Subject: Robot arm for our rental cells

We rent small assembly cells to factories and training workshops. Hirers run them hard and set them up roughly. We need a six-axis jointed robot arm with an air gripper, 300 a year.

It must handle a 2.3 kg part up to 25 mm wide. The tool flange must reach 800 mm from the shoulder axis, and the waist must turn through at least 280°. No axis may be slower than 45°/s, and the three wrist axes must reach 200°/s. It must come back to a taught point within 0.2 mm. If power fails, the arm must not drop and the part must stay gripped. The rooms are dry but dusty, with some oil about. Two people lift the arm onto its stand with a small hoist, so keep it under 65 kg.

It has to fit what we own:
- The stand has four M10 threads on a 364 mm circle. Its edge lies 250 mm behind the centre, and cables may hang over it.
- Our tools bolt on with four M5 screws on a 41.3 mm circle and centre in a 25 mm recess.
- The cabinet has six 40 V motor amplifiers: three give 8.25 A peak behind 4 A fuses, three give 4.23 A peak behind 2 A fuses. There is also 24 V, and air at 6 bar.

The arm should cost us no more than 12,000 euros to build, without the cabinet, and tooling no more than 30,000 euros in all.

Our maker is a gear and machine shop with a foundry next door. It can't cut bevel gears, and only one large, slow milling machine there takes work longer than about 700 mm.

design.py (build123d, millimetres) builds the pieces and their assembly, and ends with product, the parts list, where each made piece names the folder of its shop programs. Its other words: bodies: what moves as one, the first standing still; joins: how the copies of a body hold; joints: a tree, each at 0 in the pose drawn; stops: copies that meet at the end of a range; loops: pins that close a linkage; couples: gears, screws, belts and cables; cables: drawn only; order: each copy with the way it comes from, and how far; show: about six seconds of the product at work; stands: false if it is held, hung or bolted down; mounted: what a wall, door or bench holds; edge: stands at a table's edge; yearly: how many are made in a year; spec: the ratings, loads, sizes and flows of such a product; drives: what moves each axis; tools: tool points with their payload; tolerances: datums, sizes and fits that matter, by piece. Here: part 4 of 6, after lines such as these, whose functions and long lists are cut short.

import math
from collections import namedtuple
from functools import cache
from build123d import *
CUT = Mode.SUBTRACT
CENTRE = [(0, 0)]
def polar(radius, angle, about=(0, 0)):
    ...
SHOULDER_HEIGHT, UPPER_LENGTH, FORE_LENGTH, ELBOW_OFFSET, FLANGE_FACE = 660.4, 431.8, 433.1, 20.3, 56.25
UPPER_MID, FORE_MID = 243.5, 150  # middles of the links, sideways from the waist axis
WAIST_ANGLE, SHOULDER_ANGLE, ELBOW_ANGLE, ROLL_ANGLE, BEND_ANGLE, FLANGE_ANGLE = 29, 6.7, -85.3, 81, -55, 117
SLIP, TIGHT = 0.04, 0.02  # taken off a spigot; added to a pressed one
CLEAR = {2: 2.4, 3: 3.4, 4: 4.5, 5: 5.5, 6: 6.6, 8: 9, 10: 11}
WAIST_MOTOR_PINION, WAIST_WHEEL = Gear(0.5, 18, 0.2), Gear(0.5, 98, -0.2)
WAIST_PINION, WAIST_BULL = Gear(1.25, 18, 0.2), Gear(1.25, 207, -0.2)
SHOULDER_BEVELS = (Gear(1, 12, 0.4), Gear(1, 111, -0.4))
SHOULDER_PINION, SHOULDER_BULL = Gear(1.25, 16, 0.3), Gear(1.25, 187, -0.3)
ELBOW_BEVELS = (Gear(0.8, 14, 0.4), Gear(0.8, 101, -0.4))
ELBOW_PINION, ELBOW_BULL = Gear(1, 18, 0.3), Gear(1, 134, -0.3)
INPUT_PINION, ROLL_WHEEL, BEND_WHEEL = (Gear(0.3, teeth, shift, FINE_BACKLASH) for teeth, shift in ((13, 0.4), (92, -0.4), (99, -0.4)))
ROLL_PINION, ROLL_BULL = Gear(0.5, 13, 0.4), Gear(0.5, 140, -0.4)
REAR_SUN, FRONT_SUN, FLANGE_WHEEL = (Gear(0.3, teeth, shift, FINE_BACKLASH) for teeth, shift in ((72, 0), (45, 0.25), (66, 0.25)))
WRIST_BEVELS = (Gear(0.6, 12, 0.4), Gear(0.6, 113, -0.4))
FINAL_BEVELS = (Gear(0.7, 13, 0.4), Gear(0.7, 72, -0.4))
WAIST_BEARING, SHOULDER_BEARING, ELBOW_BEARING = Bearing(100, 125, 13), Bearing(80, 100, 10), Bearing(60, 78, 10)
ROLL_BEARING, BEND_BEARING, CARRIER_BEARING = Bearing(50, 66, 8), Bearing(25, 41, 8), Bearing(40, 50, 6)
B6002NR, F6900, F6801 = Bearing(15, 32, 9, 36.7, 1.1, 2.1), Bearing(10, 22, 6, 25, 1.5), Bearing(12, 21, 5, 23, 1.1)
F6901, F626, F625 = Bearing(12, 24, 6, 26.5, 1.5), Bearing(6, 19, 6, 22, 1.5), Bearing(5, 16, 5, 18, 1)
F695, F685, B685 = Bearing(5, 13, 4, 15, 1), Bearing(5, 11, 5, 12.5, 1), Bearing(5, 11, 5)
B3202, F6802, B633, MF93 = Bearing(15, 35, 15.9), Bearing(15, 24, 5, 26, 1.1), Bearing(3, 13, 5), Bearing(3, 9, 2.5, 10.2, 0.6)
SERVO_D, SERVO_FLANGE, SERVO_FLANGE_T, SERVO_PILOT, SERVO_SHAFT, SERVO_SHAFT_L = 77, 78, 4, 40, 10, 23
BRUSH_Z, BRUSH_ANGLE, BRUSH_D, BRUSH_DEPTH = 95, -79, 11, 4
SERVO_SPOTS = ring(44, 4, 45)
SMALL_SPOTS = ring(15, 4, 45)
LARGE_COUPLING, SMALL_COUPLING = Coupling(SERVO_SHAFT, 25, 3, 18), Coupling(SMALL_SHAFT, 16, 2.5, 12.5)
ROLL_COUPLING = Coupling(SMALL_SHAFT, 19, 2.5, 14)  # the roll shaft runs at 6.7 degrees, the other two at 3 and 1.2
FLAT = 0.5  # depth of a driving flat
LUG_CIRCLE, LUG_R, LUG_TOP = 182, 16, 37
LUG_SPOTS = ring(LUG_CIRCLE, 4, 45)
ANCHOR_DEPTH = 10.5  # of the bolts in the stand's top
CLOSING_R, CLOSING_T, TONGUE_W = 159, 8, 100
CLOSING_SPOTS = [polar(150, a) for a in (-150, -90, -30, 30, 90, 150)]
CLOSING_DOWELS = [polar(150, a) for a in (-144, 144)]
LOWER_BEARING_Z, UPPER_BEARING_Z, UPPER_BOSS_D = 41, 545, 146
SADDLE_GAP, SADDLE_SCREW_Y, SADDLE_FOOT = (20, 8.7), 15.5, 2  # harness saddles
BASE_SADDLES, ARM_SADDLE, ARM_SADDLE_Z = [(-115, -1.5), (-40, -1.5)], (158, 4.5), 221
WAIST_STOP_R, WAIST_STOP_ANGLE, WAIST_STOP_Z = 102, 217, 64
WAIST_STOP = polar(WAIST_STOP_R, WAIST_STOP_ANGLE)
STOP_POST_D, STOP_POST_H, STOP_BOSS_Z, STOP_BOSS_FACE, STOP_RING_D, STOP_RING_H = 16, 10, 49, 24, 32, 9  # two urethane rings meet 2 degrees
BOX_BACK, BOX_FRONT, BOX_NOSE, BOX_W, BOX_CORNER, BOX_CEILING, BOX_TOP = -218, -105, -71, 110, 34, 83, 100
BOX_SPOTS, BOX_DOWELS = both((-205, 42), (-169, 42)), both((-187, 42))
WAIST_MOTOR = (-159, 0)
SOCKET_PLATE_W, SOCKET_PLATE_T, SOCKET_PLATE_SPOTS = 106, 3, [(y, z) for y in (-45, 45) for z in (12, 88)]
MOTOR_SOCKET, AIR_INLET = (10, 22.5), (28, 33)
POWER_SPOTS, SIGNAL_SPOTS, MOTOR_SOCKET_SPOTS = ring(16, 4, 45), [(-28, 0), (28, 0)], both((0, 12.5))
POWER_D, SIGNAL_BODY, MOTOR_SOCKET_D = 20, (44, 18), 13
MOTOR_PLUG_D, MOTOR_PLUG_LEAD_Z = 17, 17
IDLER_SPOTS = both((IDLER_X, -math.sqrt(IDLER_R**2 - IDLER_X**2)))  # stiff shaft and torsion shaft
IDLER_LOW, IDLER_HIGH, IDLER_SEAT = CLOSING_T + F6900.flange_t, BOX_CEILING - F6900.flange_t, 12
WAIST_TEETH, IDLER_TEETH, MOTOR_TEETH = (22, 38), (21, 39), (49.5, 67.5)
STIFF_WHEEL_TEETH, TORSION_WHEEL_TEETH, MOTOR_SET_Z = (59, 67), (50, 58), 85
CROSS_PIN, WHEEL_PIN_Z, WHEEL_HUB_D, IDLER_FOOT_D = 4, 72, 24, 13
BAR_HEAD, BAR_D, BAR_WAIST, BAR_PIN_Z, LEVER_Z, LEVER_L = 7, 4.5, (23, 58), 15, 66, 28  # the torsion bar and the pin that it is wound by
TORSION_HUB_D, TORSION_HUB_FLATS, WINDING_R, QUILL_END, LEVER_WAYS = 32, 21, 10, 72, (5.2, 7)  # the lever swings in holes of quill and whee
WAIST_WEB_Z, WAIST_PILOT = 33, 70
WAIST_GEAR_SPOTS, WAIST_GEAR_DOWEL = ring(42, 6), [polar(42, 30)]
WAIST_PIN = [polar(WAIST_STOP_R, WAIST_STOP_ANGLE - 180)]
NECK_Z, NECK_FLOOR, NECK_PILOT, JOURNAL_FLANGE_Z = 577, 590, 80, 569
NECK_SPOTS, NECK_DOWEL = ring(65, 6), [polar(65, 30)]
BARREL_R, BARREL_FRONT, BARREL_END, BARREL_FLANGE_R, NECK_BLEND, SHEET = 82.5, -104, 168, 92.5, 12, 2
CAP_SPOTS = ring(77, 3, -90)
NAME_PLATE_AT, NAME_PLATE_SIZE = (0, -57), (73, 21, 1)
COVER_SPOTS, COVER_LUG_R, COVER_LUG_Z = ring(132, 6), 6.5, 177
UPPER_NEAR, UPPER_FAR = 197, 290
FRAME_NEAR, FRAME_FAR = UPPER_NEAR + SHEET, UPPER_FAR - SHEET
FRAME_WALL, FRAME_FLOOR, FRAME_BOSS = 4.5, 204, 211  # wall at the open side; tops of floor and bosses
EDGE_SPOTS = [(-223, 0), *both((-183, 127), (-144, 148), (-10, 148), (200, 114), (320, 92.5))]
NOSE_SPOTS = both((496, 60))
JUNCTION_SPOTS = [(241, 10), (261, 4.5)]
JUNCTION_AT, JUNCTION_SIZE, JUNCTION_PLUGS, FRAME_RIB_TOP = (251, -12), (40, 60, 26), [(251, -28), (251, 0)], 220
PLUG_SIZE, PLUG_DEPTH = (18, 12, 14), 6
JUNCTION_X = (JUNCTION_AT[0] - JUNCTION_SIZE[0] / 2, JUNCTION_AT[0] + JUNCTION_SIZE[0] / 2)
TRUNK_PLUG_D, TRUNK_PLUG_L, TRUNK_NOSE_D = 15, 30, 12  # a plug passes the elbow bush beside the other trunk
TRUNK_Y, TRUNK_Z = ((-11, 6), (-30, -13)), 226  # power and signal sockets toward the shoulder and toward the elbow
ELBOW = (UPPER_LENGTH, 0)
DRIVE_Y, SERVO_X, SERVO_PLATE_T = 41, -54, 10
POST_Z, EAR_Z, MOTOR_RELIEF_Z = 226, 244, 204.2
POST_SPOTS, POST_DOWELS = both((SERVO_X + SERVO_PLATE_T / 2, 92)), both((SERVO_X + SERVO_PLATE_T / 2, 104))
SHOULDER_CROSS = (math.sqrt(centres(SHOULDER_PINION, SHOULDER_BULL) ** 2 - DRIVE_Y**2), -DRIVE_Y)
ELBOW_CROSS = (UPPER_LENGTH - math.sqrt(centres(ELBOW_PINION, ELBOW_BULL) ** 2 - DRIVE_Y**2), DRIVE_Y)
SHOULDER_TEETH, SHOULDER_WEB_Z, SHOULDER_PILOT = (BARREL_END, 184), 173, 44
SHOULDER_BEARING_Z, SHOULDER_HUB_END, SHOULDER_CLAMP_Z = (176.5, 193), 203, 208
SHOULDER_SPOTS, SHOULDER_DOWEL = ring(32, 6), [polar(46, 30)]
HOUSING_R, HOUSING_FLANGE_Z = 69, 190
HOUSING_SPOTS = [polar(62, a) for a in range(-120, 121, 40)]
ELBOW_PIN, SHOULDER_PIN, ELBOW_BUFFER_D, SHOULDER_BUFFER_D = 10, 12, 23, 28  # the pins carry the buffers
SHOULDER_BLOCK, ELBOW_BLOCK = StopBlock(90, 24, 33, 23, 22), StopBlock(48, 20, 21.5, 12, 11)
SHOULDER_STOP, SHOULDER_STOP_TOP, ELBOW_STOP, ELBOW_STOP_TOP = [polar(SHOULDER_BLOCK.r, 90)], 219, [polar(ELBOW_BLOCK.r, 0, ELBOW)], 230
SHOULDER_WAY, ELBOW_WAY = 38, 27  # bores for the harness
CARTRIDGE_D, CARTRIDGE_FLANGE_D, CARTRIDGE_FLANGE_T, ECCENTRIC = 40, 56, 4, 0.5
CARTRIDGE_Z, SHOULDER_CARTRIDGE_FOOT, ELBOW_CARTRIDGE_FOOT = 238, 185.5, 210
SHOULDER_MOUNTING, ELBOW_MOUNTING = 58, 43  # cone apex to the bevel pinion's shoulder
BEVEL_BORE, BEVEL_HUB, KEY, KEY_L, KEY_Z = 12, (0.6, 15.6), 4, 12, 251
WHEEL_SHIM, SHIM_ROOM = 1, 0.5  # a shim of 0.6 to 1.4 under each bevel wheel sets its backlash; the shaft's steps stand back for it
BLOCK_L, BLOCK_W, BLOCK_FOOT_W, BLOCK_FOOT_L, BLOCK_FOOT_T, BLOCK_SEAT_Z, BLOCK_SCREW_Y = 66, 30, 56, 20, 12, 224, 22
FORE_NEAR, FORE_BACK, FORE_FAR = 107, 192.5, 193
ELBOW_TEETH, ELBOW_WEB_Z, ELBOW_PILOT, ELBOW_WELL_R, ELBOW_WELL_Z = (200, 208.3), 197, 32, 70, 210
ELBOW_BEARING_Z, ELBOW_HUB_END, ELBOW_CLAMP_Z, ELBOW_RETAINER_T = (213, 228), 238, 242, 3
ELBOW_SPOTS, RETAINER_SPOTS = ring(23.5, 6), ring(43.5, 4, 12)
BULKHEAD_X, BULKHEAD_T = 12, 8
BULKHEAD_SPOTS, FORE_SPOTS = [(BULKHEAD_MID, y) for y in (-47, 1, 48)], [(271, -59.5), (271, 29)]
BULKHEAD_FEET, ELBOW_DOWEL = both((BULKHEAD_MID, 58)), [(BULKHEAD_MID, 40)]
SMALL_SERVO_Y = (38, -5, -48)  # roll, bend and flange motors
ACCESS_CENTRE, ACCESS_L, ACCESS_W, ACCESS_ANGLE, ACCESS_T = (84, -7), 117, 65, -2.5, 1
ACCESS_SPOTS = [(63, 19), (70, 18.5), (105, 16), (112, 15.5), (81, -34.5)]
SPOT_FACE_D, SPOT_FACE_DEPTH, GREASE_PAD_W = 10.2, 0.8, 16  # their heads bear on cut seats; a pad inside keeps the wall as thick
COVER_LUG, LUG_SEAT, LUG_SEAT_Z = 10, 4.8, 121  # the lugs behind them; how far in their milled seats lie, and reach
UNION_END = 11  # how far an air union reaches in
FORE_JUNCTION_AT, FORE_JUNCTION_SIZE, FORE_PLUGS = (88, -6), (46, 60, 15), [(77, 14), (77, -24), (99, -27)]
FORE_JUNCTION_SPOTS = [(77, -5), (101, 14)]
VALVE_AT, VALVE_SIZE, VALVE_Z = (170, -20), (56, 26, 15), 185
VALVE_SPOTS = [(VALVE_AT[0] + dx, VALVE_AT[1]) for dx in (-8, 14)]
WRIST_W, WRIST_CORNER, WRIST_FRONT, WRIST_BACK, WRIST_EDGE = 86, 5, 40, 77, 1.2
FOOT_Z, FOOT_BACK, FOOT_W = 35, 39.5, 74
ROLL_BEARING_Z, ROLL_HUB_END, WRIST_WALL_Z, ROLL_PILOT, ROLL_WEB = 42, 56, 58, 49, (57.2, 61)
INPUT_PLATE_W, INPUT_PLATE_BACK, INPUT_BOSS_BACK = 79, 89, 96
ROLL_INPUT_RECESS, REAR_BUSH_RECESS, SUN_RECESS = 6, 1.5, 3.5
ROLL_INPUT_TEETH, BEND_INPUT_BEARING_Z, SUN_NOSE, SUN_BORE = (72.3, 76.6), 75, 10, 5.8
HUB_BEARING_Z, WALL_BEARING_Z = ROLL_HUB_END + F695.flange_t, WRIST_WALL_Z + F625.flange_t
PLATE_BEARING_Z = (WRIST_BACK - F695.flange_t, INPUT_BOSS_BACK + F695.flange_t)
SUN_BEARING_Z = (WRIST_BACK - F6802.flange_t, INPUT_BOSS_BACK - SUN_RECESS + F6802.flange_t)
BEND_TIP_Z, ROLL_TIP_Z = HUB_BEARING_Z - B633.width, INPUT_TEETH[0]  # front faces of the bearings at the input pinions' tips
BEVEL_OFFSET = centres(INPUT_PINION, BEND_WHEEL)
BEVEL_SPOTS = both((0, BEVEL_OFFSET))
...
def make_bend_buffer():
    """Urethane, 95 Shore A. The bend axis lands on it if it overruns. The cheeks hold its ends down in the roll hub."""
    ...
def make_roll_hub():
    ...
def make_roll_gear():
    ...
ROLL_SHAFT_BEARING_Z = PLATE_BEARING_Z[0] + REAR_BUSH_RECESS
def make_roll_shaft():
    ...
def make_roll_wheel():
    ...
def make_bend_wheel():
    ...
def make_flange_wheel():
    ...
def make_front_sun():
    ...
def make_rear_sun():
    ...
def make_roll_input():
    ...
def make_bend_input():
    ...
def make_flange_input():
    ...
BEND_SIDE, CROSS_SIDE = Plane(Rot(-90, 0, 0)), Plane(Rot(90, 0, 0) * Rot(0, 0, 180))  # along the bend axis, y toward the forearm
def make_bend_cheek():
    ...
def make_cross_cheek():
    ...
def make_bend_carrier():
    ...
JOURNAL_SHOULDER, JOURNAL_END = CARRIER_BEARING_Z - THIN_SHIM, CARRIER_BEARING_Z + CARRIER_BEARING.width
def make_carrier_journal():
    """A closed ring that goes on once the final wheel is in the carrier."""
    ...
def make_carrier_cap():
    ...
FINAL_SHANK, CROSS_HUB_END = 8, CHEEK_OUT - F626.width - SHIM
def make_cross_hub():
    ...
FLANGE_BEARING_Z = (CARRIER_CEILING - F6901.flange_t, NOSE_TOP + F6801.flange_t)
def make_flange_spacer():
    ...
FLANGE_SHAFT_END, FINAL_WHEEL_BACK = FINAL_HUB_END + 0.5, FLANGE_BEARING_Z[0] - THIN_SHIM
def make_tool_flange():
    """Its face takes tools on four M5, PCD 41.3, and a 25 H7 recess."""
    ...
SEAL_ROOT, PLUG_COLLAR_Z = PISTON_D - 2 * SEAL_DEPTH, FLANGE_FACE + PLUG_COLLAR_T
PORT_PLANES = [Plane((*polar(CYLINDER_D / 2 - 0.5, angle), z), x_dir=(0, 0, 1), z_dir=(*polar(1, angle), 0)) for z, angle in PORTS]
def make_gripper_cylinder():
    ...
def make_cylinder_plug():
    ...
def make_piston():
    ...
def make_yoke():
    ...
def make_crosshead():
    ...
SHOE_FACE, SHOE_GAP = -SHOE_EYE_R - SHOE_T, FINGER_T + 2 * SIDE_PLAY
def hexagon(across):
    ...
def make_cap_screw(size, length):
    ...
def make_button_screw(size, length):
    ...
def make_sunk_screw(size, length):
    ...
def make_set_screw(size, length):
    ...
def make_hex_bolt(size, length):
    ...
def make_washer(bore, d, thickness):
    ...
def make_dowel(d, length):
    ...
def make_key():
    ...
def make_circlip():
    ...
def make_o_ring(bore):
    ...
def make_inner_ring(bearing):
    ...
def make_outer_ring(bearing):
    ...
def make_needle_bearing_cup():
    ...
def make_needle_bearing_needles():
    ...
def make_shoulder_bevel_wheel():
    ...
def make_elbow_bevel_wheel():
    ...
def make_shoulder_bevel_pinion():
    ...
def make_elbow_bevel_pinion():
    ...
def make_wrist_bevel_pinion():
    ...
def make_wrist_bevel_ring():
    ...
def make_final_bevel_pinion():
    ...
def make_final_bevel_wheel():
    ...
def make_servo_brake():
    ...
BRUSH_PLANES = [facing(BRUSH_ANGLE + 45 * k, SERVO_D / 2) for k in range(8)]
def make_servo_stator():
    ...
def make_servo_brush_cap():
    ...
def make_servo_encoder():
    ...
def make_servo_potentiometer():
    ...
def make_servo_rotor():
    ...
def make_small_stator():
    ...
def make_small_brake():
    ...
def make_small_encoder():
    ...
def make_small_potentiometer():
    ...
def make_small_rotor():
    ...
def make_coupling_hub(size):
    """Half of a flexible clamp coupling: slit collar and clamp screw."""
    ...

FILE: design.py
# ---- Bought: connectors, air parts and small rubber parts
def make_power_socket():
    with BuildPart() as socket:
        prism(pad((0, 0), 30, 30, 3), 0, 2)
        turn(section(steps(-9, (POWER_D, 14))))
        drill(POWER_SPOTS, CLEAR[3], 0, 2)
    return socket.part


def make_power_plug():
    with BuildPart() as plug:
        turn(section(steps(6, (25, 20), (18, 32), (23, 41)), steps(6, (POWER_D, 14), (0, 41)), 0.8))
        prism(pad((0, 0), 34, 17, 2), 33, 40)  # cable clamp and its screws
        turn(section(steps(-13, (3.5, 8.5), (6, 12)), edge=0.6), [(-13.5, 36.5), (13.5, 36.5)], on=Plane.XZ)
    return plug.part


def make_signal_socket():
    with BuildPart() as socket:
        prism(pad((0, 0), 64, SIGNAL_BODY[1] + 6, 3), 0, 2)
        prism(pad((0, 0), *SIGNAL_BODY, 3), -9, 18)
        drill(SIGNAL_SPOTS, CLEAR[3], 0, 2)
    return socket.part


def make_signal_plug():
    with BuildPart() as plug:
        prism(pad((0, 0), SIGNAL_BODY[0] + 4, SIGNAL_BODY[1] + 4, 3), 10, 38)
        prism(pad((0, 0), *SIGNAL_BODY, 3), 10, 18, CUT)
        for x in (-SIGNAL_BODY[0] / 2 + 1, SIGNAL_BODY[0] / 2 - 1):  # slotted jackscrews
            turn(section(steps(38, (4, 41), (7, 49)), edge=0.6), [(x, 0)])
            prism(pad((x, 0), 1, 8), 47.5, 49, CUT)
    return plug.part


def keyed(d):
    """A round connector's shell with its key."""
    with BuildSketch() as shape:
        Circle(d / 2)
        add(oblong(0, d / 2 + 0.7, -1, 1))
    return shape.sketch


def make_motor_socket():
    with BuildPart() as socket:
        prism(pad((0, 0), 18, 32, 8), 0, 2)
        turn(section(steps(-9, (MOTOR_SOCKET_D, 0))))
        prism(keyed(MOTOR_SOCKET_D), 2, 11)
        drill(MOTOR_SOCKET_SPOTS, CLEAR[3], 0, 2)
    return socket.part


def make_waist_motor_plug():
    with BuildPart() as plug:
        turn(section(steps(4, (MOTOR_PLUG_D, 24)), edge=1))
        prism(keyed(MOTOR_SOCKET_D), 4, 11, CUT)
        turn(section(steps(0, (9, MOTOR_PLUG_D))), [(0, MOTOR_PLUG_LEAD_Z)], on=Plane.YZ)
    return plug.part


@cache
def make_trunk_plug():
    with BuildPart() as plug:
        turn(section(steps(0, (TRUNK_PLUG_D, TRUNK_PLUG_L - 8), (11, TRUNK_PLUG_L)), edge=0.6))
        prism(keyed(TRUNK_NOSE_D), -PLUG_DEPTH, 0)
    return plug.part


@cache
def make_barb(size, thread_l, inner_end=0):
    """A hose barb; with inner_end, a second one takes the hose behind the wall."""
    inner = [(1.2, -inner_end), (1.6, 3 - inner_end), *steps(3 - inner_end, (2.5, -thread_l))] if inner_end else []
    with BuildPart() as barb:
        turn([*inner, *steps(-thread_l, (size, 0), (3, 5)), (2, 5), (1.4, 9), (0, 9), (0, -max(thread_l, inner_end))])
        prism(hexagon(size + 2), 0, 2.5)
        drill(CENTRE, 1.5, -max(thread_l, inner_end), 9)
    return barb.part


@cache
def make_saddle():
    (width, height), half = SADDLE_GAP, SADDLE_SCREW_Y + 4
    with BuildPart() as saddle:
        with BuildSketch(Plane.YZ):
            add(oblong(-half, half, 0, SADDLE_FOOT))
            add(oblong(-width / 2 - 1.5, width / 2 + 1.5, 0, height + 1.5, 1.5))
            add(oblong(-width / 2, width / 2, -2, height, 1), mode=CUT)
        extrude(amount=4, both=True)
        drill(saddle_spots((0, 0)), CLEAR[3], 0, SADDLE_FOOT)
    return saddle.part


def make_cable_bush(hole, wall):
    """Lines a clamp ring's bore, where the harness twists."""
    with BuildPart() as bush:
        turn(section(steps(-wall, (hole + 0.08, 0), (hole + 3, 1.6)), hole - 3.5, 0.6))
    return bush.part


@cache
def make_finger_pad():
    with BuildPart() as rubber:
        prism(oblong(SHOE_FACE - PAD_T, SHOE_FACE, -SHOE_L / 2, SHOE_L / 2), -SHOE_W / 2, SHOE_W / 2)
    return rubber.part


def make_valve():
    length, width, height = VALVE_SIZE
    with BuildPart() as valve:
        prism(pad(VALVE_AT, length, width, 2), VALVE_Z - height, VALVE_Z)
        drill(VALVE_SPOTS, CLEAR[3], VALVE_Z - height, VALVE_Z)
    return valve.part


def plug_outline(spot=(0, 0)):
    with BuildSketch() as shape:
        add(pad(spot, *PLUG_SIZE[:2]))
        chamfer(shape.vertices().sort_by(Axis((0, 0, 0), (1, 1, 0)))[-1], 3)  # key
    return shape.sketch


@cache
def make_motor_plug():
    with BuildPart() as plug:
        prism(plug_outline(), 0, PLUG_SIZE[2])
    return plug.part


TRUNK_SOCKETS = [[Plane((x, y, TRUNK_Z), x_dir=(0, 0, 1), z_dir=(side, 0, 0)) for y in pair] for x, pair, side in zip(JUNCTION_X, TRUNK_Y, (-1, 1))]


def make_arm_junction():
    top = FRAME_BOSS + JUNCTION_SIZE[2]
    with BuildPart() as block:
        prism(pad(JUNCTION_AT, *JUNCTION_SIZE[:2], 3), FRAME_BOSS, top)
        for spot in JUNCTION_PLUGS:
            prism(plug_outline(spot), top - PLUG_DEPTH, top, CUT)
        for plane in TRUNK_SOCKETS[0] + TRUNK_SOCKETS[1]:
            prism(keyed(TRUNK_NOSE_D), -PLUG_DEPTH, 0, CUT, plane)
        drill(JUNCTION_SPOTS, 4, FRAME_BOSS, FRAME_BOSS + 13)
    return block.part


def make_forearm_junction():
    top = VALVE_Z - FORE_JUNCTION_SIZE[2]
    with BuildPart() as block:
        prism(pad(FORE_JUNCTION_AT, *FORE_JUNCTION_SIZE[:2], 3), top, VALVE_Z)
        for spot in FORE_PLUGS:
            prism(plug_outline(spot), top, top + PLUG_DEPTH, CUT)
        drill(FORE_JUNCTION_SPOTS, CLEAR[3], top, VALVE_Z)
    return block.part


def up(spot, z):
    return Pos(*spot, z)


def down(spot, z):
    return Pos(*spot, z) * Rot(180, 0, 0)


def across(z, length):
    """The end of a cross pin."""
    return Pos(-length / 2, 0, z) * Rot(0, 90, 0)


def point(frame, *at):
    return (frame * Pos(*at)).position


def way(frame, *along):
    return point(frame, *along) - frame.position


def bearing_of(frame, other):
    """The angle about a gear's axis at which its mate lies."""
    there = point(frame.inverse() * other, 0, 0, 1)
    return math.degrees(math.atan2(there.Y, there.X))


def sense(a, b):
    """1 if two meshing gears turn the same way about their own axes, else -1."""
    return round(way(a, *polar(1, bearing_of(a, b) + 90), 0).dot(way(b, *polar(1, bearing_of(b, a) + 90), 0)))


def meshed(frame, gear, mate_frame, mate, nearest=False):
    """The frame, turned so that the gear's gaps take its mate's teeth; with nearest, by less than half a tooth."""
    passed, pitch = bearing_of(mate_frame, frame) * mate.teeth / 360 % 1, 360 / gear.teeth
    angle = bearing_of(frame, mate_frame) + (0.5 - sense(frame, mate_frame) * passed) * pitch
    return frame * Rot(0, 0, math.remainder(angle, pitch) if nearest else angle)


def coupled(hub, along):
    """The frame of the other half of a coupling: on the same middle, its z along its own shaft, its jaws in the gaps."""
    along, across = along.normalized(), way(hub, 1, 0, 0)
    return Plane(hub.position, x_dir=across - along * across.dot(along), z_dir=along).location


O = (0, 0)
WAIST = up(O, ANCHOR_DEPTH)
BASE = WAIST * Rot(0, 0, -WAIST_ANGLE)
SHOULDER = WAIST * up(O, SHOULDER_HEIGHT) * Rot(-90, 0, 0)
UPPER = SHOULDER * Rot(0, 0, -SHOULDER_ANGLE)
ELBOW_SEAT = UPPER * up(ELBOW, 0)
FORE = ELBOW_SEAT * Rot(0, 0, -ELBOW_ANGLE)
WRIST = FORE * WRIST_PLANE.location
ROLL_BACK = WRIST * Rot(0, 0, -ROLL_ANGLE)
ROLL = ROLL_BACK * Rot(180, 0, 0)
BEND = ROLL * Rot(0, BEND_ANGLE, 0)
TOOL = BEND * Rot(0, 0, FLANGE_ANGLE)

STIFF, TORSION = (meshed(BASE * up(spot, 0), WAIST_PINION, WAIST, WAIST_BULL) for spot in IDLER_SPOTS)
WAIST_ROTOR = meshed(BASE * up(WAIST_MOTOR, 0), WAIST_MOTOR_PINION, STIFF, WAIST_WHEEL)
TORSION_WHEEL = meshed(TORSION, WAIST_WHEEL, WAIST_ROTOR, WAIST_MOTOR_PINION, nearest=True)
LEVER_LEAD = point(TORSION_WHEEL.inverse() * TORSION, WINDING_R, 0, 0).Y  # the set screws take up what the wheel is out of step
SOCKET_PLATE = BASE * BOX_BACK_FACE.location * up(O, -SOCKET_PLATE_T)
POWER, SIGNAL, MOTOR_OUTLET = (SOCKET_PLATE * down(spot, 0) for spot, _ in SOCKETS)
INLET = SOCKET_PLATE * down(AIR_INLET, SOCKET_PLATE_T)
SADDLES = [*(BASE * up(spot, CLOSING_T) for spot in BASE_SADDLES), UPPER * up(ARM_SADDLE, ARM_SADDLE_Z)]
STOP_POSTS = [BASE * up(WAIST_STOP, STOP_BOSS_Z - STOP_POST_H), WAIST * up(WAIST_PIN[0], WAIST_TEETH[1])]

REARWARD = Rot(0, -90, 0)  # z toward a link's tail
CROSSES = [meshed(UPPER * up(SHOULDER_CROSS, 0), SHOULDER_PINION, SHOULDER, SHOULDER_BULL), meshed(UPPER * up(ELBOW_CROSS, 0), ELBOW_PINION, FORE, ELBOW_BULL)]
BEVEL_WHEELS = [cross * up(O, UPPER_MID) for cross in CROSSES]
PINION_AXES = [UPPER * up(spot, UPPER_MID) * REARWARD for spot in (SHOULDER_CROSS, ELBOW_CROSS)]
BEVEL_PINIONS = [meshed(axis, pair[0], wheel, pair[1]) for axis, wheel, pair in zip(PINION_AXES, BEVEL_WHEELS, (SHOULDER_BEVELS, ELBOW_BEVELS))]
BLOCKS = [axis * up(O, z + F6900.flange_t) for axis, z in zip(PINION_AXES, (SHOULDER_MOUNTING, ELBOW_MOUNTING))]
SHOULDER_LINE, ELBOW_LINE = (pinion * up(O, z + PINION_COUPLING) for pinion, z in zip(BEVEL_PINIONS, (SHOULDER_MOUNTING, ELBOW_MOUNTING)))
LARGE_HUBS = [middle * half(O, 0) for middle in (SHOULDER_LINE, ELBOW_LINE, ELBOW_LINE * up(O, ELBOW_SPAN)) for half in (down, up)]
SERVOS = [BASE * up(WAIST_MOTOR, BOX_TOP), *(UPPER * Pos(SERVO_X, y, UPPER_MID) * REARWARD for y in (-DRIVE_Y, DRIVE_Y))]
ROTORS = [WAIST_ROTOR * up(O, BOX_TOP), *(LARGE_HUBS[k] * up(O, MOTOR_COUPLING_X - SERVO_X) for k in (1, 5))]

ROLL_IDLER_SHAFT = meshed(WRIST * up(ROLL_IDLER, 0), ROLL_PINION, ROLL_BACK, ROLL_BULL)
TRUNNION, JOURNAL = BEND * BEND_SIDE.location, BEND * CROSS_SIDE.location
CROSS = meshed(JOURNAL, FINAL_BEVELS[0], TOOL, FINAL_BEVELS[1])
RINGS = [TRUNNION * up(O, BEVEL_OFFSET), CROSS * up(O, BEVEL_OFFSET)]
BEND_IDLER, FLANGE_IDLER = (meshed(ROLL_BACK * up(spot, 0), WRIST_BEVELS[0], at, WRIST_BEVELS[1]) for spot, at in zip(BEVEL_SPOTS, RINGS))
SUN = meshed(ROLL_BACK, FRONT_SUN, FLANGE_IDLER, FLANGE_WHEEL)

INPUTS = [meshed(WRIST * up(INPUT_SPOTS[0], 0), INPUT_PINION, ROLL_IDLER_SHAFT, ROLL_WHEEL), meshed(WRIST, INPUT_PINION, BEND_IDLER, BEND_WHEEL),
          meshed(WRIST * up(INPUT_SPOTS[2], 0), REAR_SUN, SUN, REAR_SUN)]
SMALL_SERVOS = [FORE * Pos(BULKHEAD_X, y, FORE_MID) * REARWARD for y in SMALL_SERVO_Y]
INPUT_BEARINGS = [WRIST * at for p, recess in zip(INPUT_SPOTS[::2], (ROLL_INPUT_RECESS, 0)) for at in (up(p, PLATE_BEARING_Z[0] + recess), down(p, PLATE_BEARING_Z[1]))]
BRACKET = WRIST * BRACKET_PLANE.location
BUSHES = [WRIST * up(BUSH_AT, 0) * Rot(0, 0, ROLL_IDLER_ANGLE + 90) * at for at in (down(O, WRIST_WALL_Z), up(O, WRIST_BACK + REAR_BUSH_RECESS))]
BUSH_SCREWS = [WRIST * up(BUSH_AT, z) * Rot(90, 0, 0) * up(O, bearing.od / 2 + BUSH_WALL - SLIP / 4) for z, bearing in zip(BUSH_SET_Z, (F625, F695))]  # at their tips


def wrist_line(shaft, servo, coupling):
    """From a wrist input back to its motor: the four coupling hubs, the drive shaft and the rotor."""
    first, motor_end = shaft * down(O, PLATE_BEARING_Z[1] + coupling.end), point(servo, 0, 0, BULKHEAD_X - SMALL_COUPLING_X)
    span = motor_end - first.position
    second = coupled(first, span)
    third = second * down(O, span.length)
    fourth = coupled(third, way(servo, 0, 0, 1))
    return [first, second, third, fourth], second * up(O, span.length / 2), fourth * up(O, SMALL_COUPLING_X - BULKHEAD_X)


SMALL_HUBS, WRIST_SHAFTS, SMALL_ROTORS = zip(*map(wrist_line, INPUTS, SMALL_SERVOS, (ROLL_COUPLING, SMALL_COUPLING, SMALL_COUPLING)))
JAWS = [TOOL * Rot(0, 0, angle) * Plane.XZ.location for angle in (0, 180)]
SHOES = [at * up(FINGER_TIP_SCREW, 0) * Rot(0, 0, -SHOE_ANGLE) * side(O, 0) for at, side in zip(JAWS, (down, up))]
LINK_ANGLE = math.degrees(math.atan2(FINGER_PIN[1] - CROSSHEAD_PIN[1], FINGER_PIN[0] - CROSSHEAD_PIN[0]))

if __name__ == "__main__":
    assembly = Compound(children=[
        # base and waist
        BASE * make_column(),  # Column-1
        BASE * make_closing_plate(),  # Closing plate-1
        BASE * make_gearbox(),  # Gearbox-1
        *[BASE * up(p, LUG_TOP + 2.5) * make_hex_bolt(10, 50) for p in LUG_SPOTS],  # Anchor bolt
        *[BASE * up(p, LUG_TOP) * make_washer(10.5, 30, 2.5) for p in LUG_SPOTS],  # Anchor washer
        *[BASE * down(p, 0) * make_sunk_screw(5, 20) for p in CLOSING_SPOTS + BOX_SPOTS],  # Closing screw
        *[BASE * up(p, 1) * make_dowel(5, 16) for p in CLOSING_DOWELS + BOX_DOWELS],  # Closing dowel
        BASE * up(WAIST_STOP, WAIST_STOP_Z + 2) * make_hex_bolt(10, 25),  # Stop bolt-1
        *[at * make_washer(10.5, 20, 2) for at in (BASE * up(WAIST_STOP, WAIST_STOP_Z), WAIST * down(WAIST_PIN[0], WAIST_WEB_Z))],  # Stop washer
        *[at * make_waist_stop_pin() for at in STOP_POSTS],  # Waist stop pin
        *[at * make_washer(STOP_POST_D - 0.4, STOP_RING_D, STOP_RING_H) for at in STOP_POSTS],  # Stop buffer
        SOCKET_PLATE * make_socket_plate(),  # Socket plate-1
        *[SOCKET_PLATE * down(p, 0) * make_sunk_screw(4, 10) for p in SOCKET_PLATE_SPOTS],  # Socket plate screw
        POWER * make_power_socket(),  # Power socket-1
        POWER * make_power_plug(),  # Power plug-1
        SIGNAL * make_signal_socket(),  # Signal socket-1
        SIGNAL * make_signal_plug(),  # Signal plug-1
        MOTOR_OUTLET * make_motor_socket(),  # Motor socket-1
        MOTOR_OUTLET * make_waist_motor_plug(),  # Waist motor plug-1
        *[SOCKET_PLATE * down(spot, 0) * up(p, 2) * make_button_screw(3, 5) for spot, spots in SOCKETS for p in spots],  # Socket screw
        INLET * make_barb(5, 5, UNION_END),  # Air inlet-1
        *[at * make_saddle() for at in SADDLES],  # Saddle
        *[at * up(p, SADDLE_FOOT) * make_button_screw(3, 8) for at in SADDLES for p in saddle_spots(O)],  # Saddle screw
        STIFF * make_stiff_shaft(),  # Stiff shaft-1
        TORSION * make_torsion_shaft(),  # Torsion shaft-1
        STIFF * make_waist_wheel(),  # Waist wheel-1
        STIFF * across(WHEEL_PIN_Z, WHEEL_HUB_D) * make_dowel(CROSS_PIN, WHEEL_HUB_D),  # Wheel pin-1
        TORSION_WHEEL * make_torsion_wheel(),  # Torsion wheel-1
        TORSION * make_torsion_bar(),  # Torsion bar-1
        TORSION * across(BAR_PIN_Z, 12) * make_dowel(CROSS_PIN, 12),  # Bar pin-1
        TORSION * across(LEVER_Z, LEVER_L) * make_dowel(CROSS_PIN, LEVER_L),  # Lever pin-1
        *[TORSION_WHEEL * plane.location * up(O, 6 + LEVER_LEAD) * make_set_screw(4, 6) for plane in WINDING_PLANES],  # Wheel set screw
        *[BASE * down(p, IDLER_LOW) * make_outer_ring(F6900) for p in IDLER_SPOTS],  # Idler foot bearing outer ring
        *[BASE * down(p, IDLER_LOW) * make_inner_ring(F6900) for p in IDLER_SPOTS],  # Idler foot bearing inner ring
        *[BASE * up(p, IDLER_HIGH) * make_outer_ring(F6900) for p in IDLER_SPOTS],  # Idler head bearing outer ring
        *[BASE * up(p, IDLER_HIGH) * make_inner_ring(F6900) for p in IDLER_SPOTS],  # Idler head bearing inner ring
        WAIST_ROTOR * make_motor_pinion(),  # Motor pinion-1
        WAIST_ROTOR * Pos(SERVO_SHAFT / 2 - FLAT + 6, 0, MOTOR_SET_Z) * Rot(0, 90, 0) * make_set_screw(5, 6),  # Pinion set screw-1
        BASE * up(WAIST_MOTOR, 0) * make_pinion_post(),  # Pinion post-1
        BASE * down(WAIST_MOTOR, 0) * make_sunk_screw(8, 20),  # Post screw-1
        BASE * down(WAIST_MOTOR, POST_TOP + F626.flange_t) * make_outer_ring(F626),  # Post bearing outer ring-1
        BASE * down(WAIST_MOTOR, POST_TOP + F626.flange_t) * make_inner_ring(F626),  # Post bearing inner ring-1
        WAIST * make_waist_gear(),  # Waist gear-1
        *[WAIST * down(p, WAIST_WEB_Z) * make_cap_screw(6, 16) for p in WAIST_GEAR_SPOTS],  # Waist gear screw
        WAIST * up(WAIST_GEAR_DOWEL[0], LOWER_BEARING_Z - 7) * make_dowel(6, 16),  # Waist gear dowel-1
        WAIST * down(WAIST_PIN[0], WAIST_WEB_Z - 2) * make_hex_bolt(10, 16),  # Stop screw-1
        WAIST * make_waist_tube(),  # Waist tube-1
        WAIST * make_lower_journal(),  # Lower journal-1
        WAIST * make_upper_journal(),  # Upper journal-1
        *[WAIST * up(O, z) * make_outer_ring(WAIST_BEARING) for z in (LOWER_BEARING_Z, UPPER_BEARING_Z)],  # Waist bearing outer ring
        *[WAIST * up(O, z) * make_inner_ring(WAIST_BEARING) for z in (LOWER_BEARING_Z, UPPER_BEARING_Z)],  # Waist bearing inner ring
        # large servo units: waist, shoulder, elbow
        *[at * make_servo_brake() for at in SERVOS],  # Servo brake
        *[at * make_servo_stator() for at in SERVOS],  # Servo stator
        *[at * plane.location * up((0, BRUSH_Z), -BRUSH_DEPTH) * make_servo_brush_cap() for at in SERVOS for plane in BRUSH_PLANES],  # Servo brush cap
        *[at * make_servo_encoder() for at in SERVOS],  # Servo encoder
        *[at * make_servo_potentiometer() for at in SERVOS],  # Servo potentiometer
        *[at * make_servo_rotor() for at in ROTORS],  # Servo rotor
        *[at * up(p, SERVO_FLANGE_T) * make_cap_screw(5, 12) for at in SERVOS for p in SERVO_SPOTS],  # Servo screw
        # shoulder
        SHOULDER * make_shoulder(),  # Shoulder-1
        *[WAIST * down(p, JOURNAL_FLANGE_Z) * make_cap_screw(6, 20) for p in NECK_SPOTS],  # Neck screw
        WAIST * up(NECK_DOWEL[0], NECK_Z - 7) * make_dowel(6, 16),  # Neck dowel-1
        SHOULDER * up(O, BARREL_FRONT - SHEET) * make_shoulder_cap(),  # Shoulder cap-1
        SHOULDER * up(O, BARREL_FRONT - SHEET - NAME_PLATE_SIZE[2]) * make_name_plate(),  # Name plate-1
        *[SHOULDER * down(p, BARREL_FRONT - SHEET) * make_button_screw(4, 10) for p in CAP_SPOTS],  # Cap screw
        SHOULDER * make_shoulder_gear(),  # Shoulder gear-1
        SHOULDER * up(SHOULDER_DOWEL[0], BARREL_END - 11) * make_dowel(8, 16),  # Shoulder dowel-1
        SHOULDER * up(O, SHOULDER_WEB_Z) * make_shoulder_stop(),  # Shoulder stop-1
        *[SHOULDER * down(p, BARREL_END) * make_sunk_screw(6, 16) for p in block_spots(SHOULDER_BLOCK)],  # Shoulder stop screw
        SHOULDER * make_shoulder_hub(),  # Shoulder hub-1
        SHOULDER * make_shoulder_clamp_ring(),  # Shoulder clamp ring-1
        SHOULDER * up(O, SHOULDER_CLAMP_Z) * make_cable_bush(SHOULDER_WAY, SHOULDER_CLAMP_Z - SHOULDER_HUB_END),  # Shoulder bush-1
        *[SHOULDER * up(p, SHOULDER_CLAMP_Z) * make_cap_screw(8, 55) for p in SHOULDER_SPOTS],  # Shoulder screw
        *[UPPER * up(O, z) * make_outer_ring(SHOULDER_BEARING) for z in SHOULDER_BEARING_Z],  # Shoulder bearing outer ring
        *[UPPER * up(O, z) * make_inner_ring(SHOULDER_BEARING) for z in SHOULDER_BEARING_Z],  # Shoulder bearing inner ring
        UPPER * make_shoulder_spacer(),  # Shoulder spacer-1
        UPPER * make_bearing_housing(),  # Bearing housing-1
        *[UPPER * down(p, HOUSING_FLANGE_Z) * make_cap_screw(6, 20) for p in HOUSING_SPOTS],  # Housing screw
        UPPER * make_gear_cover(),  # Gear cover-1
        *[UPPER * down(p, COVER_LUG_Z) * make_cap_screw(4, 30) for p in COVER_SPOTS],  # Gear cover screw
        # upper arm
        UPPER * make_upper_arm_frame(),  # Upper arm frame-1
        UPPER * up(O, UPPER_NEAR) * make_inner_cover(),  # Inner cover-1
        UPPER * up(O, FRAME_FAR) * make_outer_cover(),  # Outer cover-1
        *[UPPER * down(p, UPPER_NEAR) * make_button_screw(4, 10) for p in EDGE_SPOTS + NOSE_SPOTS],  # Inner cover screw
        *[UPPER * up(p, UPPER_FAR) * make_button_screw(4, 10) for p in EDGE_SPOTS + NOSE_SPOTS],  # Outer cover screw
        UPPER * down(SHOULDER_STOP[0], SHOULDER_STOP_TOP) * make_dowel(12, 32),  # Shoulder buffer pin-1
        UPPER * down(ELBOW_STOP[0], ELBOW_STOP_TOP) * make_dowel(ELBOW_PIN, 32),  # Elbow buffer pin-1
        UPPER * down(SHOULDER_STOP[0], UPPER_NEAR) * make_washer(SHOULDER_PIN - 0.4, SHOULDER_BUFFER_D, 10),  # Shoulder buffer-1
        UPPER * down(ELBOW_STOP[0], ELBOW_WELL_Z) * make_washer(ELBOW_PIN - 0.4, ELBOW_BUFFER_D, 12),  # Elbow buffer-1
        UPPER * make_motor_plate(),  # Motor plate-1
        *[UPPER * up(p, EAR_Z) * make_cap_screw(5, 30) for p in POST_SPOTS],  # Motor plate screw
        *[UPPER * up(p, POST_Z - 8) * make_dowel(4, 16) for p in POST_DOWELS],  # Motor plate dowel
        *[at * make_coupling_hub(LARGE_COUPLING) for at in LARGE_HUBS],  # Large coupling hub
        ELBOW_LINE * up(O, ELBOW_SPAN / 2) * make_elbow_drive_shaft(),  # Elbow drive shaft-1
        *[at * make_pinion_block() for at in BLOCKS],  # Pinion block
        *[UPPER * up(p, BLOCK_SEAT_Z + BLOCK_FOOT_T) * make_cap_screw(5, 20) for p in BLOCK_SPOTS],  # Block screw
        *[at * end * make_outer_ring(F6900) for at in BLOCKS for end in (up(O, -F6900.flange_t), down(O, BLOCK_L + F6900.flange_t))],  # Pinion bearing outer ring
        *[at * end * make_inner_ring(F6900) for at in BLOCKS for end in (up(O, -F6900.flange_t), down(O, BLOCK_L + F6900.flange_t))],  # Pinion bearing inner ring
        BEVEL_PINIONS[0] * make_shoulder_bevel_pinion(),  # Shoulder bevel pinion-1
        BEVEL_PINIONS[1] * make_elbow_bevel_pinion(),  # Elbow bevel pinion-1
        BEVEL_WHEELS[0] * make_shoulder_bevel_wheel(),  # Shoulder bevel wheel-1
        BEVEL_WHEELS[1] * make_elbow_bevel_wheel(),  # Elbow bevel wheel-1
        CROSSES[0] * make_shoulder_cross_shaft(),  # Shoulder cross shaft-1
        CROSSES[1] * make_elbow_cross_shaft(),  # Elbow cross shaft-1
        CROSSES[0] * make_shoulder_cross_spacer(),  # Shoulder cross spacer-1
        CROSSES[1] * make_cross_spacer(),  # Cross spacer-1
        *[at * up(O, CROSS_BEARING_TOP) * make_washer(15.1, 21, WHEEL_SHIM) for at in CROSSES],  # Wheel shim
        *[at * KEY_FLOOR.location * make_key() for at in CROSSES],  # Key
        *[at * make_washer(5.3, 15, 1.2) for at in (*(c * up(O, BEVEL_HUB[1]) for c in BEVEL_WHEELS), TOOL * down(O, FINAL_HUB_END))],  # Wheel washer
        *[at * up(O, 1.2) * make_button_screw(5, 10) for at in (*(c * up(O, BEVEL_HUB[1]) for c in BEVEL_WHEELS), TOOL * down(O, FINAL_HUB_END))],  # Wheel screw
        UPPER * CARTRIDGE_PLANES[0].location * make_shoulder_cartridge(),  # Shoulder cartridge-1
        UPPER * CARTRIDGE_PLANES[1].location * make_cartridge(),  # Cartridge-1
        *[UPPER * plane.location * up(p, CARTRIDGE_FLANGE_T) * make_cap_screw(4, 12) for plane in CARTRIDGE_PLANES for p in CARTRIDGE_SPOTS],  # Cartridge screw
        *[at * up(O, z) * make_outer_ring(B3202) for at, z in zip(CROSSES, (SHOULDER_CARTRIDGE_FOOT, ELBOW_CARTRIDGE_FOOT))],  # Cross foot bearing outer ring
        *[at * up(O, z) * make_inner_ring(B3202) for at, z in zip(CROSSES, (SHOULDER_CARTRIDGE_FOOT, ELBOW_CARTRIDGE_FOOT))],  # Cross foot bearing inner ring
        *[at * down(O, CROSS_BEARING_TOP) * make_outer_ring(B6002NR) for at in CROSSES],  # Cross bearing outer ring
        *[at * down(O, CROSS_BEARING_TOP) * make_inner_ring(B6002NR) for at in CROSSES],  # Cross bearing inner ring
        UPPER * make_arm_junction(),  # Arm junction-1
        *[UPPER * down(p, UPPER_NEAR) * make_button_screw(4, 25) for p in JUNCTION_SPOTS],  # Junction screw
        *[UPPER * up(p, FRAME_BOSS + JUNCTION_SIZE[2] - PLUG_DEPTH) * make_motor_plug() for p in JUNCTION_PLUGS],  # Arm motor plug
        *[UPPER * power.location * make_trunk_plug() for power, _ in TRUNK_SOCKETS],  # Power trunk plug
        *[UPPER * signal.location * make_trunk_plug() for _, signal in TRUNK_SOCKETS],  # Signal trunk plug
        # elbow and forearm
        *[ELBOW_SEAT * up(O, z) * make_outer_ring(ELBOW_BEARING) for z in ELBOW_BEARING_Z],  # Elbow bearing outer ring
        *[ELBOW_SEAT * up(O, z) * make_inner_ring(ELBOW_BEARING) for z in ELBOW_BEARING_Z],  # Elbow bearing inner ring
        ELBOW_SEAT * make_elbow_spacer(),  # Elbow spacer-1
        ELBOW_SEAT * up(O, ELBOW_HUB_END) * make_elbow_retainer(),  # Elbow retainer-1
        *[ELBOW_SEAT * up(p, ELBOW_HUB_END + ELBOW_RETAINER_T) * make_cap_screw(4, 12) for p in RETAINER_SPOTS],  # Retainer screw
        FORE * make_elbow_hub(),  # Elbow hub-1
        FORE * make_elbow_gear(),  # Elbow gear-1
        FORE * make_elbow_clamp_ring(),  # Elbow clamp ring-1
        FORE * up(O, ELBOW_CLAMP_Z) * make_cable_bush(ELBOW_WAY, ELBOW_CLAMP_Z - ELBOW_HUB_END),  # Elbow bush-1
        *[FORE * up(p, ELBOW_CLAMP_Z) * make_cap_screw(6, 60) for p in ELBOW_SPOTS],  # Elbow screw
        FORE * down(ELBOW_DOWEL[0], ELBOW_WEB_Z) * make_dowel(6, 14),  # Elbow dowel-1
        FORE * up(O, ELBOW_WEB_Z) * make_elbow_stop(),  # Elbow stop-1
        *[FORE * down(p, FORE_FAR) * make_sunk_screw(6, 16) for p in block_spots(ELBOW_BLOCK)],  # Elbow stop screw
        FORE * make_forearm_shell(),  # Forearm shell-1
        FORE * up(O, FORE_NEAR) * make_forearm_cover(),  # Forearm cover-1
        *[FORE * plane.location * up(O, -LUG_SEAT) * make_cover_lug() for plane in SIDE_SCREW_PLANES],  # Cover lug
        *[FORE * plane.location * make_button_screw(4, 10) for plane in SIDE_SCREW_PLANES],  # Side screw
        *[FORE * plane.location * up(O, -SPOT_FACE_DEPTH) * make_button_screw(5, 6) for plane in GREASE_PLANES],  # Grease screw
        *[FORE * down(p, FORE_NEAR) * make_button_screw(4, 10) for p in BULKHEAD_SPOTS + FORE_SPOTS],  # Forearm cover screw
        FORE * up(O, FORE_NEAR - ACCESS_T) * make_access_plate(),  # Access plate-1
        *[FORE * down(p, FORE_NEAR - ACCESS_T) * make_button_screw(2, 3) for p in ACCESS_SPOTS],  # Access screw
        FORE * make_bulkhead(),  # Bulkhead-1
        *[FORE * up(p, FORE_FAR) * make_sunk_screw(4, 20) for p in BULKHEAD_FEET],  # Bulkhead screw
        FORE * make_valve(),  # Valve-1
        FORE * make_forearm_junction(),  # Forearm junction-1
        *[FORE * down(p, VALVE_Z - VALVE_SIZE[2]) * make_cap_screw(3, 20) for p in VALVE_SPOTS + FORE_JUNCTION_SPOTS],  # Valve screw
        *[FORE * up(p, VALVE_Z - FORE_JUNCTION_SIZE[2] + PLUG_DEPTH - PLUG_SIZE[2]) * make_motor_plug() for p in FORE_PLUGS],  # Wrist motor plug
        *[FORE * plane.location * make_barb(5, 5, UNION_END) for plane in OUTLET_PLANES],  # Air outlet
        # small servo units and their shafts: roll, bend, flange
        *[at * make_small_stator() for at in SMALL_SERVOS],  # Small stator
        *[at * make_small_brake() for at in SMALL_SERVOS],  # Small brake
        *[at * make_small_encoder() for at in SMALL_SERVOS],  # Small encoder
        *[at * make_small_potentiometer() for at in SMALL_SERVOS],  # Small potentiometer
        *[at * make_small_rotor() for at in SMALL_ROTORS],  # Small rotor
        *[at * down(p, -BULKHEAD_T) * make_cap_screw(3, 12) for at in SMALL_SERVOS for p in SMALL_SPOTS],  # Small servo screw

        *[at * make_wrist_drive_shaft() for at in WRIST_SHAFTS],  # Wrist drive shaft
        *[at * make_coupling_hub(ROLL_COUPLING) for at in SMALL_HUBS[0]],  # Roll coupling hub
        *[at * make_coupling_hub(SMALL_COUPLING) for hubs in SMALL_HUBS[1:] for at in hubs],  # Small coupling hub
        # wrist base
        WRIST * make_wrist_base(),  # Wrist base-1
        WRIST * make_roll_retainer(),  # Roll retainer-1
        *[WRIST * down(p, WRIST_FRONT) * make_sunk_screw(3, 8) for p in ROLL_RETAINER_SPOTS],  # Roll retainer screw
        WRIST * make_input_plate(),  # Input plate-1
        *[WRIST * up(p, INPUT_PLATE_BACK) * make_sunk_screw(4, 20) for p in INPUT_PLATE_SPOTS],  # Input plate screw
        *[WRIST * up(p, WRIST_BACK - 5) * make_dowel(3, 10) for p in INPUT_PLATE_DOWELS],  # Input plate dowel
        *[WRIST * plane.location * make_sunk_screw(4, 12) for plane in WRIST_SCREW_PLANES],  # Wrist screw
        INPUTS[0] * make_roll_input(),  # Roll input-1
        INPUTS[1] * make_bend_input(),  # Bend input-1
        INPUTS[2] * make_flange_input(),  # Flange input-1
        *[at * make_outer_ring(F695) for at in INPUT_BEARINGS],  # Input bearing outer ring
        *[at * make_inner_ring(F695) for at in INPUT_BEARINGS],  # Input bearing inner ring
        SUN * make_front_sun(),  # Front sun-1
        SUN * make_rear_sun(),  # Rear sun-1
        *[WRIST * side(O, z) * make_outer_ring(F6802) for side, z in zip((up, down), SUN_BEARING_Z)],  # Sun bearing outer ring
        *[WRIST * side(O, z) * make_inner_ring(F6802) for side, z in zip((up, down), SUN_BEARING_Z)],  # Sun bearing inner ring
        SUN * up(O, SUN_BEARING_Z[1]) * make_circlip(),  # Sun circlip-1
        WRIST * up(O, BEND_INPUT_BEARING_Z) * make_outer_ring(B685),  # Sleeve bearing outer ring-1
        WRIST * up(O, BEND_INPUT_BEARING_Z) * make_inner_ring(B685),  # Sleeve bearing inner ring-1
        WRIST * down(O, PLATE_BEARING_Z[1]) * make_outer_ring(F685),  # Sleeve end bearing outer ring-1
        WRIST * down(O, PLATE_BEARING_Z[1]) * make_inner_ring(F685),  # Sleeve end bearing inner ring-1
        WRIST * up(O, BEND_TIP_Z) * make_outer_ring(B633),  # Bend tip bearing outer ring-1
        WRIST * up(O, BEND_TIP_Z) * make_inner_ring(B633),  # Bend tip bearing inner ring-1
        BRACKET * make_tip_bracket(),  # Tip bracket-1
        BRACKET * down(BRACKET_SPOT, ROLL_TIP_Z) * make_sunk_screw(4, 16),  # Bracket screw-1
        *[BRACKET * up(p, ROLL_TIP_Z) * make_dowel(3, 12) for p in BRACKET_DOWELS],  # Bracket dowel
        BRACKET * down(O, ROLL_TIP_Z + MF93.width) * make_outer_ring(MF93),  # Roll tip bearing outer ring-1
        BRACKET * down(O, ROLL_TIP_Z + MF93.width) * make_inner_ring(MF93),  # Roll tip bearing inner ring-1
        ROLL_IDLER_SHAFT * make_roll_shaft(),  # Roll shaft-1
        ROLL_IDLER_SHAFT * make_roll_wheel(),  # Roll wheel-1
        WRIST * down(ROLL_IDLER, WALL_BEARING_Z) * make_outer_ring(F625),  # Roll pinion bearing outer ring-1
        WRIST * down(ROLL_IDLER, WALL_BEARING_Z) * make_inner_ring(F625),  # Roll pinion bearing inner ring-1
        WRIST * up(ROLL_IDLER, ROLL_SHAFT_BEARING_Z) * make_outer_ring(F695),  # Roll shaft bearing outer ring-1
        WRIST * up(ROLL_IDLER, ROLL_SHAFT_BEARING_Z) * make_inner_ring(F695),  # Roll shaft bearing inner ring-1
        BUSHES[0] * make_front_bush(),  # Front bush-1
        BUSHES[1] * make_rear_bush(),  # Rear bush-1
        *[at * up(O, 4) * make_set_screw(3, 4) for at in BUSH_SCREWS],  # Bush set screw
        # roll housing
        WRIST * up(O, ROLL_BEARING_Z) * make_outer_ring(ROLL_BEARING),  # Roll bearing outer ring-1
        WRIST * up(O, ROLL_BEARING_Z) * make_inner_ring(ROLL_BEARING),  # Roll bearing inner ring-1
        ROLL_BACK * make_roll_hub(),  # Roll hub-1
        *[ROLL_BACK * down(p, BUFFER_POCKET_Z) * make_bend_buffer() for p in BEND_BUFFER_SPOTS],  # Bend buffer
        ROLL_BACK * make_roll_gear(),  # Roll gear-1
        *[ROLL_BACK * up(p, ROLL_WEB[1]) * make_sunk_screw(3, 12) for p in ROLL_GEAR_SPOTS],  # Roll gear screw
        *[ROLL_BACK * up(p, ROLL_HUB_END - 7) * make_dowel(3, 12) for p in ROLL_GEAR_DOWELS],  # Roll gear dowel
        *[at * make_wrist_bevel_pinion() for at in (BEND_IDLER, FLANGE_IDLER)],  # Wrist bevel pinion
        *[ROLL_BACK * up(p, FOOT_Z) * make_needle_bearing_cup() for p in BEVEL_SPOTS],  # Needle bearing cup
        *[ROLL_BACK * up(p, FOOT_Z) * make_needle_bearing_needles() for p in BEVEL_SPOTS],  # Needle bearing needles
        *[ROLL_BACK * down(p, HUB_BEARING_Z) * make_outer_ring(F695) for p in BEVEL_SPOTS],  # Hub bearing outer ring
        *[ROLL_BACK * down(p, HUB_BEARING_Z) * make_inner_ring(F695) for p in BEVEL_SPOTS],  # Hub bearing inner ring
        BEND_IDLER * make_bend_wheel(),  # Bend wheel-1
        FLANGE_IDLER * make_flange_wheel(),  # Flange wheel-1
        ROLL * BEND_SIDE.location * make_bend_cheek(),  # Bend cheek-1
        ROLL * CROSS_SIDE.location * make_cross_cheek(),  # Cross cheek-1
        *[ROLL_BACK * up(p, FOOT_BACK) * make_sunk_screw(4, 12) for p in CHEEK_SPOTS],  # Cheek screw
        *[ROLL_BACK * up(p, FOOT_Z - 4) * make_dowel(3, 8) for p in CHEEK_DOWELS],  # Cheek dowel
        # bend carrier and flange
        BEND * make_bend_carrier(),  # Bend carrier-1
        TRUNNION * up(O, BEND_BEARING_Z) * make_outer_ring(BEND_BEARING),  # Bend bearing outer ring-1
        TRUNNION * up(O, BEND_BEARING_Z) * make_inner_ring(BEND_BEARING),  # Bend bearing inner ring-1
        TRUNNION * up(O, RING_WEB[1]) * make_washer(25.1, 35, SHIM),  # Bend shim-1
        *[at * make_wrist_bevel_ring() for at in RINGS],  # Wrist bevel ring
        *[TRUNNION * up(p, RING_WEB[1]) * make_sunk_screw(3, 8) for p in BEND_RING_SPOTS],  # Bend ring screw
        TRUNNION * down(RING_DOWEL[0], RING_WEB[1]) * make_dowel(3, 10),  # Bend ring dowel-1
        JOURNAL * make_carrier_journal(),  # Carrier journal-1
        *[JOURNAL * up(p, JOURNAL_HEAD_Z) * make_cap_screw(3, 10) for p in JOURNAL_SPOTS],  # Journal screw
        JOURNAL * up(JOURNAL_DOWEL[0], JOURNAL_BACK - 4.5) * make_dowel(3, 10),  # Journal dowel-1
        JOURNAL * up(O, JOURNAL_SHOULDER) * make_washer(40.1, JOURNAL_COLLAR_D, THIN_SHIM),  # Journal shim-1
        CROSS * make_cross_hub(),  # Cross hub-1
        *[CROSS * down(p, RING_WEB[0]) * make_sunk_screw(3, 8) for p in CROSS_RING_SPOTS],  # Cross ring screw
        CROSS * make_final_bevel_pinion(),  # Final bevel pinion-1
        CROSS * up(O, CARRIER_BEARING_Z) * make_outer_ring(CARRIER_BEARING),  # Carrier bearing outer ring-1
        CROSS * up(O, CARRIER_BEARING_Z) * make_inner_ring(CARRIER_BEARING),  # Carrier bearing inner ring-1
        CROSS * up(O, CROSS_HUB_END) * make_washer(6.1, 12, SHIM),  # Cross shim-1
        CROSS * up(O, CHEEK_OUT - F626.width) * make_outer_ring(F626),  # Cheek bearing outer ring-1
        CROSS * up(O, CHEEK_OUT - F626.width) * make_inner_ring(F626),  # Cheek bearing inner ring-1
        BEND * make_carrier_cap(),  # Carrier cap-1
        *[BEND * down(p, CARRIER_CAP_Z - CARRIER_CAP_LAND) * make_cap_screw(3, 10) for p in CARRIER_CAP_SPOTS],  # Carrier cap screw
        TOOL * make_tool_flange(),  # Tool flange-1
        TOOL * make_final_bevel_wheel(),  # Final bevel wheel-1
        TOOL * up(O, FINAL_WHEEL_BACK) * make_washer(12.1, 18, THIN_SHIM),  # Flange shim-1
        TOOL * up(O, FLANGE_BEARING_Z[0]) * make_outer_ring(F6901),  # Final wheel bearing outer ring-1
        TOOL * up(O, FLANGE_BEARING_Z[0]) * make_inner_ring(F6901),  # Final wheel bearing inner ring-1
        TOOL * make_flange_spacer(),  # Flange spacer-1
        TOOL * down(O, FLANGE_BEARING_Z[1]) * make_outer_ring(F6801),  # Flange bearing outer ring-1
        TOOL * down(O, FLANGE_BEARING_Z[1]) * make_inner_ring(F6801),  # Flange bearing inner ring-1
        # gripper
        TOOL * make_gripper_cylinder(),  # Gripper cylinder-1
        TOOL * make_cylinder_plug(),  # Cylinder plug-1
        *[TOOL * up(p, CYLINDER_FOOT_Z) * make_cap_screw(5, 8) for p in FLANGE_SPOTS],  # Gripper screw
        TOOL * make_piston(),  # Piston-1
        *[TOOL * up(O, z) * make_o_ring(SEAL_ROOT) for z in (PLUG_SEAL_Z, PISTON_SEAL_Z)],  # Bore seal
        TOOL * up(O, ROD_SEAL_Z) * make_o_ring(7.5),  # Rod seal-1
        *[TOOL * plane.location * make_washer(3.1, 5, PORT_WASHER_T) for plane in PORT_PLANES],  # Port washer
        *[TOOL * plane.location * up(O, PORT_WASHER_T) * make_barb(3, 2.5) for plane in PORT_PLANES],  # Port fitting
        TOOL * make_yoke(),  # Yoke-1
        *[TOOL * up(p, YOKE_WEB_Z) * make_sunk_screw(3, 8) for p in YOKE_SPOTS],  # Yoke screw
        JAWS[0] * Pos(0, CROSSHEAD_PIN[1]) * make_crosshead(),  # Crosshead-1
        TOOL * up(O, ROD_END + LINK_W) * make_cap_screw(3, 12),  # Crosshead screw-1
